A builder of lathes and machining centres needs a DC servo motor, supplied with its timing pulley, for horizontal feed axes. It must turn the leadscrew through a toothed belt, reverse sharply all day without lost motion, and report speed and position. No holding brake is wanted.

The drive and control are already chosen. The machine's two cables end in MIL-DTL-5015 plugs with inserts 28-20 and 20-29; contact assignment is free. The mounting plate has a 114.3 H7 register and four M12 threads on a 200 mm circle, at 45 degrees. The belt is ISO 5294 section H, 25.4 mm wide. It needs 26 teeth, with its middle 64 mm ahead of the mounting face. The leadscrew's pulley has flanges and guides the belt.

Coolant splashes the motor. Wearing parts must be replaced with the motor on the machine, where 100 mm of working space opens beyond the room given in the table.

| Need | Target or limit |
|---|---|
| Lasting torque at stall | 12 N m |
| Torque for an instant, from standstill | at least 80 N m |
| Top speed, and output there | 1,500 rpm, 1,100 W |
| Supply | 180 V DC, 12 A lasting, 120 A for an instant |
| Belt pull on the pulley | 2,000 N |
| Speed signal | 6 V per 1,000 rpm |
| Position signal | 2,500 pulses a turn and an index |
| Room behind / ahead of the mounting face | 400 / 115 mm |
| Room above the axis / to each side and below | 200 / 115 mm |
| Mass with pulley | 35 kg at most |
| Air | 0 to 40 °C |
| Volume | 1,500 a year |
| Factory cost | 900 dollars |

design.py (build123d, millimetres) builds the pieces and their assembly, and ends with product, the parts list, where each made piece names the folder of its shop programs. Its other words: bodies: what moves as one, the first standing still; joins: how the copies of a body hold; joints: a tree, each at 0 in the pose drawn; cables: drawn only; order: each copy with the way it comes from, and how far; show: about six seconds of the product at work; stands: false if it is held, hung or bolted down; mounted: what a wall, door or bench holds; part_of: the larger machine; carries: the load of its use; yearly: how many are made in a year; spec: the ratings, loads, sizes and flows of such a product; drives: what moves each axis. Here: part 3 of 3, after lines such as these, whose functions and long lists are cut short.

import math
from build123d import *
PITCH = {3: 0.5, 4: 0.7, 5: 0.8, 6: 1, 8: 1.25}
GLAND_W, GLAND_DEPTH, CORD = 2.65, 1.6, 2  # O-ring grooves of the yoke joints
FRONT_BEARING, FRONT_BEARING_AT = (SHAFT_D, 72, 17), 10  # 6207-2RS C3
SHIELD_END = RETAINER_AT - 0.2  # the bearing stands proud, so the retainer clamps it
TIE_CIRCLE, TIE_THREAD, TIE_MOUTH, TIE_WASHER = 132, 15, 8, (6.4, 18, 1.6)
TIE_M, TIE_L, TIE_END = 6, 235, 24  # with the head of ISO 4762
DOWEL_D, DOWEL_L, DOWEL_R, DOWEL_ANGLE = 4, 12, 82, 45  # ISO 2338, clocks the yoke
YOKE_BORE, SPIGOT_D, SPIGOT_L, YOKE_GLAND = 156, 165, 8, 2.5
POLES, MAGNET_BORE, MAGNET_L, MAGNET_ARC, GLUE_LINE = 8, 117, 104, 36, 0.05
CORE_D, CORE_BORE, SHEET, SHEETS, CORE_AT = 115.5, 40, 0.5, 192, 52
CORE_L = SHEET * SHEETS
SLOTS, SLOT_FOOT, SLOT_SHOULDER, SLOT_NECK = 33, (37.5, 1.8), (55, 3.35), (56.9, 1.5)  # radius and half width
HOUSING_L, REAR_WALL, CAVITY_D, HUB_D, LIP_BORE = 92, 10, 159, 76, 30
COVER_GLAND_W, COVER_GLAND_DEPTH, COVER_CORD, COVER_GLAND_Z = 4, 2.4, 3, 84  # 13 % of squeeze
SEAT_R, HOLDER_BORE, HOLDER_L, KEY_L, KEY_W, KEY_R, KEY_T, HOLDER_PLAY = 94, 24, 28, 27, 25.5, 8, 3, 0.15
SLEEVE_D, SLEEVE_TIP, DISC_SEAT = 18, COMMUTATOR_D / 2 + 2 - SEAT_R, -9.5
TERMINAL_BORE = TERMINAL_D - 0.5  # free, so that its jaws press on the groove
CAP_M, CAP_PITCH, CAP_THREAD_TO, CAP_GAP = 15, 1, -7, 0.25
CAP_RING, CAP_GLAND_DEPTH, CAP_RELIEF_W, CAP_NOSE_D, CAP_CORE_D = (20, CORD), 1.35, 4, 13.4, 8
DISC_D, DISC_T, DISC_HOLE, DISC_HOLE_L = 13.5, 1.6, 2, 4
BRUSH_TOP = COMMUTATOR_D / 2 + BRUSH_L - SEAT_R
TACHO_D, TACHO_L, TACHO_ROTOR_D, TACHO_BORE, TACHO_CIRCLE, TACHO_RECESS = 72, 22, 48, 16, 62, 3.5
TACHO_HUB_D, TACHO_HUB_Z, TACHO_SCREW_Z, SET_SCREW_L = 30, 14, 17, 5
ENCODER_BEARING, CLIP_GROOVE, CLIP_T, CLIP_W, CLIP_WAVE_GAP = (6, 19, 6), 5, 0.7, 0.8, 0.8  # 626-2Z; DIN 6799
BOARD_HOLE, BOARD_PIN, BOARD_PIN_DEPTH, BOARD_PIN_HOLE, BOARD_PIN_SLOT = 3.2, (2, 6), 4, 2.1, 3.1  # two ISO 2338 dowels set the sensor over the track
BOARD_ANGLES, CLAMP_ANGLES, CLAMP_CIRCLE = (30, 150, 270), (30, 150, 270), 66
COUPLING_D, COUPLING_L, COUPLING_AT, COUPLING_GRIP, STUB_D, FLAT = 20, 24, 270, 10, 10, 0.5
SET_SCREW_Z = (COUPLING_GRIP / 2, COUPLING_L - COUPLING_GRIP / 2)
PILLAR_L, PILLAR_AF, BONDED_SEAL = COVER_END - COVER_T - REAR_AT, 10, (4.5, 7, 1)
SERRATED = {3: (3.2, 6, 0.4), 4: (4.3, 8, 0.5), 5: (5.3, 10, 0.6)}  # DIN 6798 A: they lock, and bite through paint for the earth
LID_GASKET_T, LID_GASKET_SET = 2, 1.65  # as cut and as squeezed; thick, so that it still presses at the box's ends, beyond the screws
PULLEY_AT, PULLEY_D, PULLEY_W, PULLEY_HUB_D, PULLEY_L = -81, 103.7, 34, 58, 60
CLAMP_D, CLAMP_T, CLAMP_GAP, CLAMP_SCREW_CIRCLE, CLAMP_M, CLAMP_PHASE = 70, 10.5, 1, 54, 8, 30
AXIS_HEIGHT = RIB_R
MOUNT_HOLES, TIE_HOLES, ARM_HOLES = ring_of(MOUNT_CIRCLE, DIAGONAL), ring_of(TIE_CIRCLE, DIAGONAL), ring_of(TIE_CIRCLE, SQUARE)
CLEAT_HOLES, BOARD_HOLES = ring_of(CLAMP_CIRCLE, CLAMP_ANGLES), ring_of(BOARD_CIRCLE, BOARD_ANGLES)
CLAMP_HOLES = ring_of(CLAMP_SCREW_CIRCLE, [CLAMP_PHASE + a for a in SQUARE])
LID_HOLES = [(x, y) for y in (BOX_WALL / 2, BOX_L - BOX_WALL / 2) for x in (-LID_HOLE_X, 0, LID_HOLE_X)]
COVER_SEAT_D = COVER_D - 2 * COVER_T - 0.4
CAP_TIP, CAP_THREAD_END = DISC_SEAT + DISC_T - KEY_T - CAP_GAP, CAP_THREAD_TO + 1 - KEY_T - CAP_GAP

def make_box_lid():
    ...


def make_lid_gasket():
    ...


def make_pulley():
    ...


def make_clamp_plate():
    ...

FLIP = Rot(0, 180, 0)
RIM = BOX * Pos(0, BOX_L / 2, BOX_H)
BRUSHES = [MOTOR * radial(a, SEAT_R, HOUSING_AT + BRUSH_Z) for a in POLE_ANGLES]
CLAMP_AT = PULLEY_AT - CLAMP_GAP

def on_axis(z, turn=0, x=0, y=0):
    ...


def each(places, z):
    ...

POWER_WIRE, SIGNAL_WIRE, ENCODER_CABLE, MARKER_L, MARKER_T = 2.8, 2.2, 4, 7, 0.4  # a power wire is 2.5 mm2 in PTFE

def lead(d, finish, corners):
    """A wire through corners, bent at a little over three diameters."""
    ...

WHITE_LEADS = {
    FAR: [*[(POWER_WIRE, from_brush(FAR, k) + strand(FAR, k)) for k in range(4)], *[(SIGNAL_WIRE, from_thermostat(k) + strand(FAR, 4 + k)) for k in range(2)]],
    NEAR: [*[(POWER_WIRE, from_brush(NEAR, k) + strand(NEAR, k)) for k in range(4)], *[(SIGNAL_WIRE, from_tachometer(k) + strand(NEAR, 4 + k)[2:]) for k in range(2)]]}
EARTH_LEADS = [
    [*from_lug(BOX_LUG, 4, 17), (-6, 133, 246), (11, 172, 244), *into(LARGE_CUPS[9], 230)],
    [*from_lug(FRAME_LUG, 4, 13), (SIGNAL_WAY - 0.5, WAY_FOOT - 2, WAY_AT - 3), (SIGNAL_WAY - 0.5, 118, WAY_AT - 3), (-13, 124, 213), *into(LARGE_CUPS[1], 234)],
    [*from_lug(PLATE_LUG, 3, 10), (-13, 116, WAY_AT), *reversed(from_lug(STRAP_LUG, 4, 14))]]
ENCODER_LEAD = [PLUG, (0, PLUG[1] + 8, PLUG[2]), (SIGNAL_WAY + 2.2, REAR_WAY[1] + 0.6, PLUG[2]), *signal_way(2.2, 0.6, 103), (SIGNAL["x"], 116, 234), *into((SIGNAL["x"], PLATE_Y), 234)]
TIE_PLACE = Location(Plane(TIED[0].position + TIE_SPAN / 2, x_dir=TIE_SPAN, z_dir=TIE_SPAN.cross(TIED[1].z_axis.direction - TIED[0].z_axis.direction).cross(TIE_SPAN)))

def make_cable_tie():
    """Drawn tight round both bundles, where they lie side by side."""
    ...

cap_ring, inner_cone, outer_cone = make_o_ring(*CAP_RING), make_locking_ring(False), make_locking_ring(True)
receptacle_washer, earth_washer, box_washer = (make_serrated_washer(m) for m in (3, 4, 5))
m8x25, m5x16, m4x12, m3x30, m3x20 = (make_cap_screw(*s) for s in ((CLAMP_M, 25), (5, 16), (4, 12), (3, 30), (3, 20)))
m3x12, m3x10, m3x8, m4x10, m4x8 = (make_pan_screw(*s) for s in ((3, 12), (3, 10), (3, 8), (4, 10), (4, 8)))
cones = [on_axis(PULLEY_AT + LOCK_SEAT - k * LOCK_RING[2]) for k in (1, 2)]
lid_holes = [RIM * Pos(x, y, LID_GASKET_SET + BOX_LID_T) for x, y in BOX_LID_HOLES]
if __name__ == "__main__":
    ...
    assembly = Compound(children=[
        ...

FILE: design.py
        TIE_PLACE * make_cable_tie(),  # Cable tie-1
        RIM * Pos(0, 0, (LID_GASKET_SET - LID_GASKET_T) / 2) * make_lid_gasket(),  # Lid gasket-1
        RIM * Pos(0, 0, LID_GASKET_SET) * make_box_lid(),  # Box lid-1
        *[place * receptacle_washer for place in lid_holes],  # Lid washer
        *[place * Pos(0, 0, SERRATED[3][2]) * m3x10 for place in lid_holes],  # Lid screw
        on_axis(PULLEY_AT) * make_pulley(),  # Pulley-1
        *[place * outer_cone for place in cones],  # Outer locking ring
        *[place * inner_cone for place in cones],  # Inner locking ring
        on_axis(CLAMP_AT) * make_clamp_plate(),  # Clamp plate-1
        *[place * FLIP * m8x25 for place in each(CLAMP_HOLES, CLAMP_AT - CLAMP_T)],  # Clamp screw
    ])


def copies(name, count):
    return [f"{name}-{k + 1}" for k in range(count)]


def made(folder, material, finish, **more):
    return {"folder": folder, "material": material, "finish": finish, **more}


def bought(name, material, finish, grams, **more):
    return {"bought": name, "material": material, "finish": finish, "grams": grams, **more}


def thread(male, d, pitch, start, end):
    return {"male": male, "d": d, "pitch": pitch, "from": list(start), "to": list(end)}


def put(names, way, travel, **more):
    return {"put": [names] if isinstance(names, str) else names, "from": list(way), "travel": travel, **more}


def in_place(names, how):
    return {"put": [names] if isinstance(names, str) else names, "in_place": how}


def group(name, first, *steps):
    return {"group": name, "steps": [{"put": first}, *steps]}


FRONT, REAR, UP, FAR_SIDE = (-1, 0, 0), (1, 0, 0), (0, 0, 1), (0, 1, 0)
OUTWARD = [tuple(place.z_axis.direction) for place in BRUSHES]
BLACK, OLIVE = "#1d1d1f paint", "#4d5240 paint"
LAMINATIONS, LINERS, WEDGES, MAGNETS = copies("Lamination", SHEETS), copies("Slot liner", SLOTS), copies("Slot wedge", SLOTS), copies("Field magnet", POLES)
CORE_RINGS = ["Core stop ring-1", "Core end ring-1"]
COMMUTATOR = ["Commutator hub-1", "Commutator mica-1", "Commutator bars-1"]
MARKERS = copies("Power lead marker", POLES) + copies("Signal lead marker", 4)
COMMUTATOR_NAME = "V-ring commutator, 99 bars, 80 x 35, bore 32"
TACHO_NAME = "hollow-shaft DC tachometer kit, 72 x 22, bore 16, 6 V per 1000 rpm"
POWER_NAME = "MIL-DTL-5015 box receptacle MS3102A28-20P, 500 V, ten pins of 23 A lasting and four of 13 A"
# The armature heats the inner rings and the seal's track through the shaft.
FRONT_BEARING_NAME = "deep groove ball bearing 6207-2RS C3, 35 x 72 x 17, FKM lips, polyurea grease for 150 C"
REAR_BEARING_NAME = "deep groove ball bearing 6205-2RS C3, 25 x 52 x 15, FKM lips, polyurea grease for 150 C"
LOCK_NAME = "taper locking ring pair 35 x 40 x 7, a clamp for hub and shaft"
ALONG_SKEW = {"lead": CORE_L * SLOTS, "at": [0, 0, AXIS_HEIGHT]}

product = {
    "name": "DC servo motor for a machine tool feed axis, with timing pulley",
    "yearly": 1500,
    "pieces": {
        "Front shield": made("front_shield", "cast iron", "#2e2c2a paint",
                             threads=[thread(False, TIE_M, PITCH[TIE_M], (x, y, SHIELD_END), (x, y, SHIELD_END - TIE_THREAD)) for x, y in TIE_HOLES]),
        "Bearing retainer": made("bearing_retainer", "mild steel S235", "zinc steel"),
        "Yoke": made("yoke", "mild steel S235", BLACK),
        "Tie bolt": made("tie_bolt", "bolt steel 23MnB4", "zinc steel", threads=[thread(True, TIE_M, PITCH[TIE_M], (0, 0, -TIE_L), (0, 0, TIE_END - TIE_L))]),
        "Shaft": made("shaft", "steel C45", "steel"),
        "Core stop ring": made("core_stop_ring", "free-cutting steel 11SMnPb30", "steel"),
        "Core end ring": made("core_end_ring", "free-cutting steel 11SMnPb30", "steel"),
        "Lamination": made("lamination", "electrical steel M400-50A", "steel"),
        "Brush housing": made("brush_housing", "aluminium A356", BLACK, threads=[thread(False, 5, PITCH[5], (x, y, HOUSING_L), (x, y, HOUSING_L - REAR_WALL)) for x, y in ARM_HOLES]),
        "Brush holder": made("brush_holder", "bakelite", "#232325 plastic"),
        "Brush sleeve": made("brush_sleeve", "brass C360", "brass", threads=[thread(False, CAP_M, CAP_PITCH, (0, 0, KEY_T), (0, 0, CAP_THREAD_TO))]),
        "Brush spring": made("brush_spring", "stainless steel 304", "stainless steel"),
        "Contact disc": made("contact_disc", "brass C260", "brass"),
        "Brush cap": made("brush_cap", "bakelite", "#232325 plastic", threads=[thread(True, CAP_M, CAP_PITCH, (0, 0, CAP_THREAD_END), (0, 0, -CAP_RELIEF_W))]),
        "Encoder mount": made("encoder_mount", "aluminium A356", "aluminium"),
        "Encoder frame": made("encoder_frame", "aluminium 6061-T6", "aluminium"),
        "Encoder shaft": made("encoder_shaft", "stainless steel 303", "stainless steel"),
        "Encoder board": made("encoder_board", "FR4", "green plastic"),
        "Encoder cap": made("encoder_cap", "PBT-GF30", "black plastic"),
        "Rear cover": made("rear_cover", "aluminium 3003-H14", BLACK),
        "Terminal box": made("terminal_box", "aluminium A356", BLACK),
        "Box gasket": made("box_gasket", "rubber NBR", "black rubber"),
        "Connector plate": made("connector_plate", "steel DC01", BLACK),
        "Plate gasket": made("plate_gasket", "rubber NBR", "black rubber"),
        "Box lid": made("box_lid", "steel DC01", BLACK),
        "Lid gasket": made("lid_gasket", "rubber NBR", "black rubber"),
        "Pulley": made("pulley", "steel C45", "steel"),
        "Clamp plate": made("clamp_plate", "steel C45", "blackened steel"),
        "Field magnet": bought("ferrite arc magnet, 156 x 117 x 104, 36 degrees, grade Y30H", "ferrite", "dark grey plastic", 420),
        "Armature winding": bought("enamelled copper wire 1.12, class H, 99 coils of 6 turns, 180 V 12 A", "copper", "copper", 1660),
        "Slot liner": bought("pre-formed aramid paper slot liner 0.25 x 102", "card", "#e6dcc0 plastic", 0.9, flexible=True),
        "Slot wedge": bought("glass-epoxy slot wedge 6.1 x 1.6 x 96", "phenolic laminate", "#b98a3c plastic", 1.5),
        "End turn band": bought("resin-bonded glass banding tape, 7 wide", "fabric", "#a8a560 plastic", 6),
        "Commutator bars": bought(COMMUTATOR_NAME, "copper", "copper", 720),
        "Commutator mica": bought(COMMUTATOR_NAME, "mica", "#8a7650 plastic", 32),
        "Commutator hub": bought(COMMUTATOR_NAME, "steel", "steel", 560),
        "Carbon brush": bought("electrographite brush 6.3 x 12.5 x 19 with braided lead, IEC 60136", "graphite", "dark grey plastic", 4),
        "Brush terminal": bought(f"spring clip terminal for a 17 brush sleeve, spring temper, {TERMINAL_BORE:g} free bore, with crimp barrel for 2.5 mm2, 30 A", "phosphor bronze", "tin", 2, flexible=True),
        "Lead clip": bought("cable P-clip 6.4 for M3, heat-stabilised nylon, 125 C", "PA6", "black plastic", 0.4),
        "Thermostat": bought("thermostat, bimetal, normally closed, 100 C, 250 V 2.5 A, with screw lug", "steel", "zinc steel", 3),
        "Front bearing outer ring": bought(FRONT_BEARING_NAME, "bearing steel", "steel", 200),
        "Front bearing inner ring": bought(FRONT_BEARING_NAME, "bearing steel", "steel", 90),
        "Rear bearing outer ring": bought(REAR_BEARING_NAME, "bearing steel", "steel", 90),
        "Rear bearing inner ring": bought(REAR_BEARING_NAME, "bearing steel", "steel", 40),
        "Encoder bearing outer ring": {"bought": "BEARING 626"},
        "Encoder bearing inner ring": {"bought": "BEARING 626"},
        "Circlip": bought("circlip DIN 471 35 x 1.5", "spring steel", "blackened steel", 4, flexible=True),
        "Encoder clip": {"bought": "DIN6799 5"},
        "Wave washer": bought("bearing preload wave washer with overlapping ends, which clings in a 52 bore, 0.6 strip, 140 N at 2.4 high", "spring steel", "blackened steel", 2.6, flexible=True),
        "Small wave washer": bought("wave washer for a 6 shaft, 0.1 strip, 8 N at 0.8 high", "spring steel", "blackened steel", 0.03, flexible=True),
        "Shaft seal": bought("rotary shaft lip seal 35 x 52 x 7, ISO 6194, FKM", "rubber FKM", "black rubber", 14),
        "Front O-ring": {"bought": f"ORING {YOKE_BORE - 2 * GLAND_DEPTH:g}x{CORD}"},
        "Rear O-ring": {"bought": f"ORING {SPIGOT_D - 2 * GLAND_DEPTH:g}x{CORD}"},
        "Cover O-ring": {"bought": f"ORING {COVER_SEAT_D - 2 * COVER_GLAND_DEPTH:g}x{COVER_CORD}"},
        "Cap O-ring": {"bought": "ORING {}x{}".format(*CAP_RING)},
        "Dowel": {"bought": f"ISO2338 {DOWEL_D}x{DOWEL_L}"},
        "Board dowel": {"bought": "ISO2338 {}x{}".format(*BOARD_PIN)},
        "Bearing spacer": bought("support ring DIN 988 S 13 x 19 x 1.5", "spring steel", "steel", 1.8),
        "Tachometer field": bought(TACHO_NAME, "steel", "zinc steel", 280),
        "Tachometer socket": bought(TACHO_NAME, "PA6", "white plastic", 0.4),
        "Tachometer rotor": bought(TACHO_NAME, "copper", "copper", 130, threads=[thread(False, 4, PITCH[4], (TACHO_HUB_D / 2, 0, TACHO_SCREW_Z), (TACHO_BORE / 2, 0, TACHO_SCREW_Z))]),
        "Coupling": bought("flexible beam coupling 20 x 24, bores 10 and 6", "aluminium", "aluminium", 15, threads=[
            thread(False, 4, PITCH[4], (COUPLING_D / 2, 0, z), (d / 2, 0, z)) for d, z in zip((STUB_D, ENCODER_BEARING[0]), SET_SCREW_Z)]),
        "Encoder disc": bought("reflective glass code disc 20 x 5, 625 lines and index", "glass", "chrome", 0.8),
        "Encoder sensor": bought("reflective optical encoder sensor AEDR-9830, A, B and index, 5 V 0.15 W, to 115 C", "plastic", "black plastic", 0.03),
        "Encoder socket": bought("Molex CLIK-Mate 2.0 connector, 8 ways, to 105 C: socket 502494-0870 with keyed, latching plug 502439-0800", "PA6", "white plastic", 1.2),
        "Encoder clamp": bought("servo mount cleat for a 58 mm encoder, M3", "stainless steel", "stainless steel", 2),
        "Cover pillar": bought("hexagon spacer 10 x 100, M5 stud, M4 socket", "aluminium", "aluminium", 23, threads=[
            thread(True, 5, PITCH[5], (0, 0, 0), (0, 0, -8)), thread(False, 4, PITCH[4], (0, 0, PILLAR_L), (0, 0, PILLAR_L - 12))]),
        # A receptacle's pins sit apart in a rubber insert; pins and insert are one piece here
        "Power receptacle": bought(POWER_NAME, "aluminium", OLIVE, 48),
        "Power contacts": bought(POWER_NAME, "brass", "#77736a plastic", 45),
        "Signal receptacle": bought("MIL-DTL-5015 box receptacle MS3102A20-29P, 17 pins, 500 V 13 A", "aluminium", OLIVE, 28),
        "Signal contacts": bought("MIL-DTL-5015 box receptacle MS3102A20-29P, 17 pins, 500 V 13 A", "brass", "#55544e plastic", 22),
        "Power gasket": bought("flange gasket for a shell 28 receptacle", "rubber NBR", "black rubber", 1.5),
        "Signal gasket": bought("flange gasket for a shell 20 receptacle", "rubber NBR", "black rubber", 1),
        "Grommet": bought("push-in cable grommet for a 12 hole, bore 9", "rubber NBR", "black rubber", 0.5),
        "Earth lug": bought("crimp ring terminal M4, 2.5 mm2", "copper", "tin", 1),
        "Bonding lug": bought("crimp ring terminal M3, 2.5 mm2", "copper", "tin", 0.8),
        "Receptacle washer": bought("serrated lock washer DIN 6798 A 3.2", "spring steel", "blackened steel", 0.06),
        "Lid washer": bought("serrated lock washer DIN 6798 A 3.2", "spring steel", "blackened steel", 0.06),
        "Earth washer": bought("serrated lock washer DIN 6798 A 4.3", "spring steel", "zinc steel", 0.14),
        "Box washer": bought("serrated lock washer DIN 6798 A 5.3", "spring steel", "zinc steel", 0.25),
        "Cover screw seal": bought("bonded seal washer 4.5 x 7 x 1, steel with an NBR lip", "steel", "zinc steel", 0.15),
        "Cup sleeve": bought("heat-shrink sleeve 4.8 / 2.4 x 10, 600 V", "plastic", "black plastic", 0.06),
        "Power lead marker": bought("wire marker sleeve for 2.8 wire", "PVC", "#d9743f plastic", 0.04),
        "Signal lead marker": bought("wire marker sleeve for 2.2 wire", "PVC", "#d9743f plastic", 0.03),
        "Cable tie": bought("cable tie 2.5 x 100, cut short", "PA6", "white plastic", 0.2, flexible=True),
        "Outer locking ring": bought(LOCK_NAME, "spring steel", "steel", 7),
        "Inner locking ring": bought(LOCK_NAME, "spring steel", "steel", 7),
        "Tie bolt washer": bought("large washer ISO 7093 6.4 x 18 x 1.6", "steel", "zinc steel", 2.8),
        # Every screw that has no serrated washer is set with medium thread lock.
        "Clamp screw": {"bought": "ISO4762 M8x25", "finish": "blackened steel"},
        "Retainer screw with thread lock": {"bought": "ISO4762 M5x16"},
        "Box screw": {"bought": "ISO4762 M5x16"},
        "Mount screw": {"bought": "ISO4762 M4x12"},
        "Tachometer screw": {"bought": "ISO4762 M3x30"},
        "Encoder screw": {"bought": "ISO4762 M3x20"},
        "Set screw with thread lock": {"bought": f"ISO4026 M4x{SET_SCREW_L}"},
        "Cover screw": {"bought": "ISO7045 M4x10", "finish": "blackened steel"},
        "Earth screw": {"bought": "ISO7045 M4x8"},
        "Encoder clamp screw": {"bought": "ISO7045 M3x10"},
        "Plate screw": {"bought": "ISO7045 M3x10", "finish": "blackened steel"},
        "Lid screw": {"bought": "ISO7045 M3x10", "finish": "blackened steel"},
        "Receptacle screw": {"bought": "ISO7045 M3x8", "finish": "blackened steel"},
        "Bonding screw": {"bought": "ISO7045 M3x12", "finish": "blackened steel"},
        "Bonding nut": {"bought": "ISO4032 M3"},
        "Thermostat screw": {"bought": "ISO7045 M3x8"},
        "Lead clip screw": {"bought": "ISO7045 M3x8"},
    },
    "bodies": {
        "frame": ["Front shield-1"],
        "rotor": ["Shaft-1", *LAMINATIONS, *LINERS, *WEDGES, *COMMUTATOR, *CORE_RINGS, "Armature winding-1", *copies("End turn band", 2), "Circlip-1",
                  "Front bearing inner ring-1", "Rear bearing inner ring-1", "Tachometer rotor-1", "Coupling-1", *copies("Set screw with thread lock", 3), "Encoder shaft-1",
                  "Small wave washer-1", "Encoder clip-1", "Encoder disc-1", *copies("Encoder bearing inner ring", 2), "Pulley-1",
                  *copies("Outer locking ring", 2), *copies("Inner locking ring", 2), "Clamp plate-1", *copies("Clamp screw", 4)]},
    "joins": [
        *[[name, "Shaft-1", "press"] for name in (*LAMINATIONS, *CORE_RINGS, "Commutator hub-1", "Front bearing inner ring-1", "Rear bearing inner ring-1")],
        *[[name, "Armature winding-1", "glue"] for name in (*LINERS, *WEDGES, *copies("End turn band", 2))],  # the impregnating varnish
        ["Armature winding-1", "Slot liner-1", "tie"],  # the wire is wound through all 33 liners
        ["Armature winding-1", "Commutator bars-1", "solder"],  # high-melting solder at the risers
        *[[name, "Yoke-1", "glue"] for name in MAGNETS],
        ["Shaft seal-1", "Front shield-1", "press"], ["Wave washer-1", "Brush housing-1", "clamp"],
        # The dowels are m6 in H7, drawn at their nominal size
        ["Dowel-1", "Front shield-1", "press"], *[[name, "Encoder frame-1", "press"] for name in copies("Board dowel", 2)],
        *[[f"Brush terminal-{k + 1}", f"Brush sleeve-{k + 1}", "clamp"] for k in range(POLES)],
        *[[f"Brush holder-{k + 1}", f"Brush sleeve-{k + 1}", "overmould"] for k in range(POLES)],
        *[[name, "Brush housing-1", "glue"] for name in copies("Brush holder", POLES)],
        *[[name, "Encoder frame-1", "glue"] for name in copies("Encoder bearing outer ring", 2)],  # retaining compound
        ["Encoder disc-1", "Encoder shaft-1", "glue"], ["Encoder sensor-1", "Encoder board-1", "solder"], ["Encoder socket-1", "Encoder board-1", "solder"],
        *[[name, "Terminal box-1", "press"] for name in copies("Grommet", 3)], ["Grommet-4", "Brush housing-1", "press"],
        *[[name, "Shaft-1", "clamp"] for name in copies("Inner locking ring", 2)], *[[name, "Pulley-1", "clamp"] for name in copies("Outer locking ring", 2)]],
    "joints": [{"name": "shaft", "type": "hinge", "on": "frame", "moves": "rotor", "at": [FRONT_BEARING_AT + FRONT_BEARING[2] / 2, 0, AXIS_HEIGHT], "axis": [1, 0, 0]}],
    # 1188 conductors in two paths under 8 poles of 1.3 mWb: 0.98 N m/A, 103 V per 1000 rpm, 0.8 ohm. The teeth saturate toward the peak, which takes 120 A from cold.
    "drives": [{"joint": "shaft", "by": ["Field magnet-1", "Armature winding-1"], "rated": 11.8, "peak": 98, "speed": 9000, "brake": False}],
    # Armature: outside servo drive, to 180 V DC, 12 A lasting and 120 A for an instant. It holds the contactor, the fuses, the stop circuit and the I2t limit,
    #   which guards the winding in a short overload. Each brush has a pin and a 2.5 mm2 lead of its own, and the drive's cable joins alternate brushes, four to a pole:
    #   3 A a pin lasting and 30 A for an instant. Power receptacle -> eight leads -> terminals -> sleeves -> contact discs, braids, brushes -> commutator.
    # Earth, green-yellow 2.5 mm2: one pin -> stud in the brush housing; one pin -> stud in the box -> strap -> connector plate, and through serrated washers to both shells.
    #   The lid carries nothing electric, and is bonded to the box by its six screws and their serrated washers.
    # Thermostat: the drive's 24 V 10 mA input; power receptacle -> two leads. It guards frame and encoder in a long overload.
    # Tachometer: its own 9 V at most, to the drive's speed input; power receptacle -> two leads -> its socket.
    # Encoder: the control's 5 V 0.25 A; signal receptacle -> shielded cable of four pairs -> socket on the encoder board (5 V, 0 V, A, B, Z and their complements).
    "cables": [
        *[lead(d, "white plastic", corners) for bundle in WHITE_LEADS.values() for d, corners in bundle],
        *[lead(POWER_WIRE, "#b9b83c plastic", corners) for corners in EARTH_LEADS],
        lead(ENCODER_CABLE, "dark grey plastic", ENCODER_LEAD),  # its eight cores and its shield fan out to nine cups
        # Each brush's braid is soldered into its contact disc and lies slack inside the spring for 10 of wear; it is drawn straight
        *[{"d": 1.8, "finish": "copper", "through": [["frame", list((place * Pos(0, 0, z)).position)] for z in (BRUSH_TOP + 2, DISC_SEAT + DISC_HOLE_L)]} for place in BRUSHES]],
    "order": [
        {"put": ["Front shield-1"]},
        put("Shaft seal-1", FRONT, 15), put("Dowel-1", REAR, 15), in_place("Front O-ring-1", "opened"),
        # The sheets are stacked on a mandrel with a skewed bar in one slot, and go onto the shaft from it in one stroke.
        group("core", LAMINATIONS[:1], *[put(name, REAR, 5) for name in LAMINATIONS[1:]]),
        # The press fixture sets a bar of the commutator on the middle of a slot.
        group("armature", ["Shaft-1"],
              put("Core stop ring-1", REAR, 240), put("@core", REAR, 240), put("Core end ring-1", REAR, 140), put(COMMUTATOR, REAR, 125),
              put(LINERS, FRONT, 110, **ALONG_SKEW), in_place("Armature winding-1", "wound"), put(WEDGES, FRONT, 120, **ALONG_SKEW), in_place(copies("End turn band", 2), "wound"),
              put("Bearing retainer-1", FRONT, 115), put(["Front bearing inner ring-1", "Front bearing outer ring-1"], FRONT, 110), put("Circlip-1", FRONT, 90),
              put(["Rear bearing inner ring-1", "Rear bearing outer ring-1"], REAR, 65)),
        put("@armature", REAR, 110), put(copies("Retainer screw with thread lock", 4), REAR, 20),
        # The magnets are bonded on a spacing mandrel that takes its angle from the dowel's hole. A guide sleeve in the air gap leads the yoke over the core.
        group("field", ["Yoke-1"], put(MAGNETS, REAR, 130), in_place("Rear O-ring-1", "opened")),
        put("@field", REAR, 270),
        # A holder is moulded round its sleeve, not slid on
        *[group(f"holder {k + 1}", [f"Brush sleeve-{k + 1}"], put(f"Brush holder-{k + 1}", way, 35)) for k, way in enumerate(OUTWARD)],
        group("brush end", ["Brush housing-1"],
              put("Thermostat-1", FRONT, 90), put("Thermostat screw-1", FRONT, 90), put("Wave washer-1", FRONT, 90), put("Grommet-4", REAR, 10),
              put("Earth washer-1", FRONT, 90), put("Earth lug-1", FRONT, 90), put("Earth screw-1", FRONT, 90), put(copies("Lead clip", 4), FRONT, 90), put(copies("Lead clip screw", 4), FRONT, 90),
              *[put(f"@holder {k + 1}", way, 60) for k, way in enumerate(OUTWARD)], put(copies("Brush terminal", POLES), FRONT, 40)),
        # The tie bolts stay slack until the brushes are in and the housing has been turned, in its slots, to the same speed both ways.
        put("@brush end", REAR, 130), put(copies("Tie bolt washer", 4), REAR, 5), put(copies("Tie bolt", 4), REAR, 240),
        # Brush, spring and disc hang together by the braid and go in as one
        *[step for k, way in enumerate(OUTWARD) for step in (
            put(f"Carbon brush-{k + 1}", way, 62), put(f"Brush spring-{k + 1}", way, 42), put(f"Contact disc-{k + 1}", way, 15),
            group(f"cap {k + 1}", [f"Brush cap-{k + 1}"], put(f"Cap O-ring-{k + 1}", [-v for v in way], 15)), put(f"@cap {k + 1}", way, 15))],
        put("Tachometer rotor-1", REAR, 40), put("Set screw with thread lock-1", FAR_SIDE, 10),
        put(["Tachometer field-1", "Tachometer socket-1"], REAR, 40), put(copies("Tachometer screw", 2), REAR, 35),
        put("Coupling-1", REAR, 15), put("Set screw with thread lock-2", FAR_SIDE, 10),
        put("Encoder mount-1", REAR, 55), put(copies("Mount screw", 4), REAR, 15),
        group("encoder board", ["Encoder board-1"], put("Encoder sensor-1", FRONT, 5), put("Encoder socket-1", REAR, 8)),  # its plug goes in later, with the cable
        group("encoder", ["Encoder frame-1"],
              put(copies("Board dowel", 2), REAR, 8), put(["Encoder bearing outer ring-2", "Encoder bearing inner ring-2"], FRONT, 16), put("Bearing spacer-1", FRONT, 10),
              put(["Encoder bearing outer ring-1", "Encoder bearing inner ring-1"], FRONT, 8), put("Encoder shaft-1", REAR, 40), put("Small wave washer-1", FRONT, 18),
              put("Encoder clip-1", (0, -1, 0), 12), put("Encoder disc-1", REAR, 6),  # the disc is centred optically, within its play, before its glue is cured
              put("@encoder board", REAR, 8), put("Encoder cap-1", REAR, 10), put(copies("Encoder screw", 3), REAR, 22)),
        put("@encoder", REAR, 22),
        *[put(f"Encoder clamp-{k + 1}", (0, x / (CLAMP_CIRCLE / 2), y / (CLAMP_CIRCLE / 2)), 8) for k, (x, y) in enumerate(CLEAT_HOLES)],
        put(copies("Encoder clamp screw", 3), REAR, 14), put("Set screw with thread lock-3", FAR_SIDE, 45),
        put(copies("Cover pillar", 4), REAR, 12), in_place("Cover O-ring-1", "opened"), put("Rear cover-1", REAR, 118),
        put(copies("Cover screw seal", 4), REAR, 5), put(copies("Cover screw", 4), REAR, 14),
        put("Box gasket-1", UP, 12), put("Terminal box-1", UP, 15), put(copies("Box washer", 4), UP, 80), put(copies("Box screw", 4), UP, 95),
        put(copies("Grommet", 3), UP, 85), put("Earth washer-2", UP, 80), put("Earth lug-2", UP, 80), put("Earth lug-3", UP, 80), put("Earth screw-2", UP, 85),
        group("connectors", ["Connector plate-1"],
              put(["Power gasket-1", "Signal gasket-1"], FRONT, 5), put(["Power receptacle-1", "Power contacts-1"], FRONT, 20), put(["Signal receptacle-1", "Signal contacts-1"], FRONT, 20),
              put(copies("Receptacle washer", 8), FRONT, 20), put([*copies("Receptacle screw", 7), "Bonding screw-1"], FRONT, 20),
              put("Receptacle washer-9", REAR, 8), put("Bonding lug-1", REAR, 8), put("Bonding nut-1", REAR, 8)),
        put("Plate gasket-1", UP, 70), put("@connectors", FRONT, 20), put(copies("Plate screw", 4), FRONT, 14),  # crosswise, to 0.45 N m
        in_place(MARKERS + copies("Cup sleeve", POLES), "threaded"),  # they go onto the leads before these are soldered and the plate is screwed on
        in_place("Cable tie-1", "tied"),
        # The lid's screws are drawn down crosswise, to 0.35 N m.
        put("Lid gasket-1", UP, 5), put("Box lid-1", UP, 5), put(copies("Lid washer", len(LID_HOLES)), UP, 5), put(copies("Lid screw", len(LID_HOLES)), UP, 14),
        put("Pulley-1", FRONT, 62),
        *[put([f"Outer locking ring-{k}", f"Inner locking ring-{k}"], FRONT, 26) for k in (1, 2)],
        put("Clamp plate-1", FRONT, 14), put(copies("Clamp screw", 4), FRONT, 28)],
    "show": [{"move": {"shaft": 720}, "seconds": 2.5}, {"move": {"shaft": 630}, "seconds": 0.8}, {"move": {"shaft": 1080}, "seconds": 1.2, "steady": True}, {"move": {"shaft": 0}, "seconds": 1.8}],
    "carries": [{"on": ["Pulley-1"], "newtons": 2000}],  # the pull of the belt at peak torque: 1870 N on the pitch circle, and what is left in the slack side
    "stands": False, "mounted": ["Front shield-1"], "part_of": "machine tool feed axis",
    "spec": {"grams": 28000, "volts": 180, "watts": 1100, "rpm": 1500, "mates": [["Front shield-1", "PCD 200"]], "loads": [{"joint": "shaft", "newton_metres": 12}]},
}
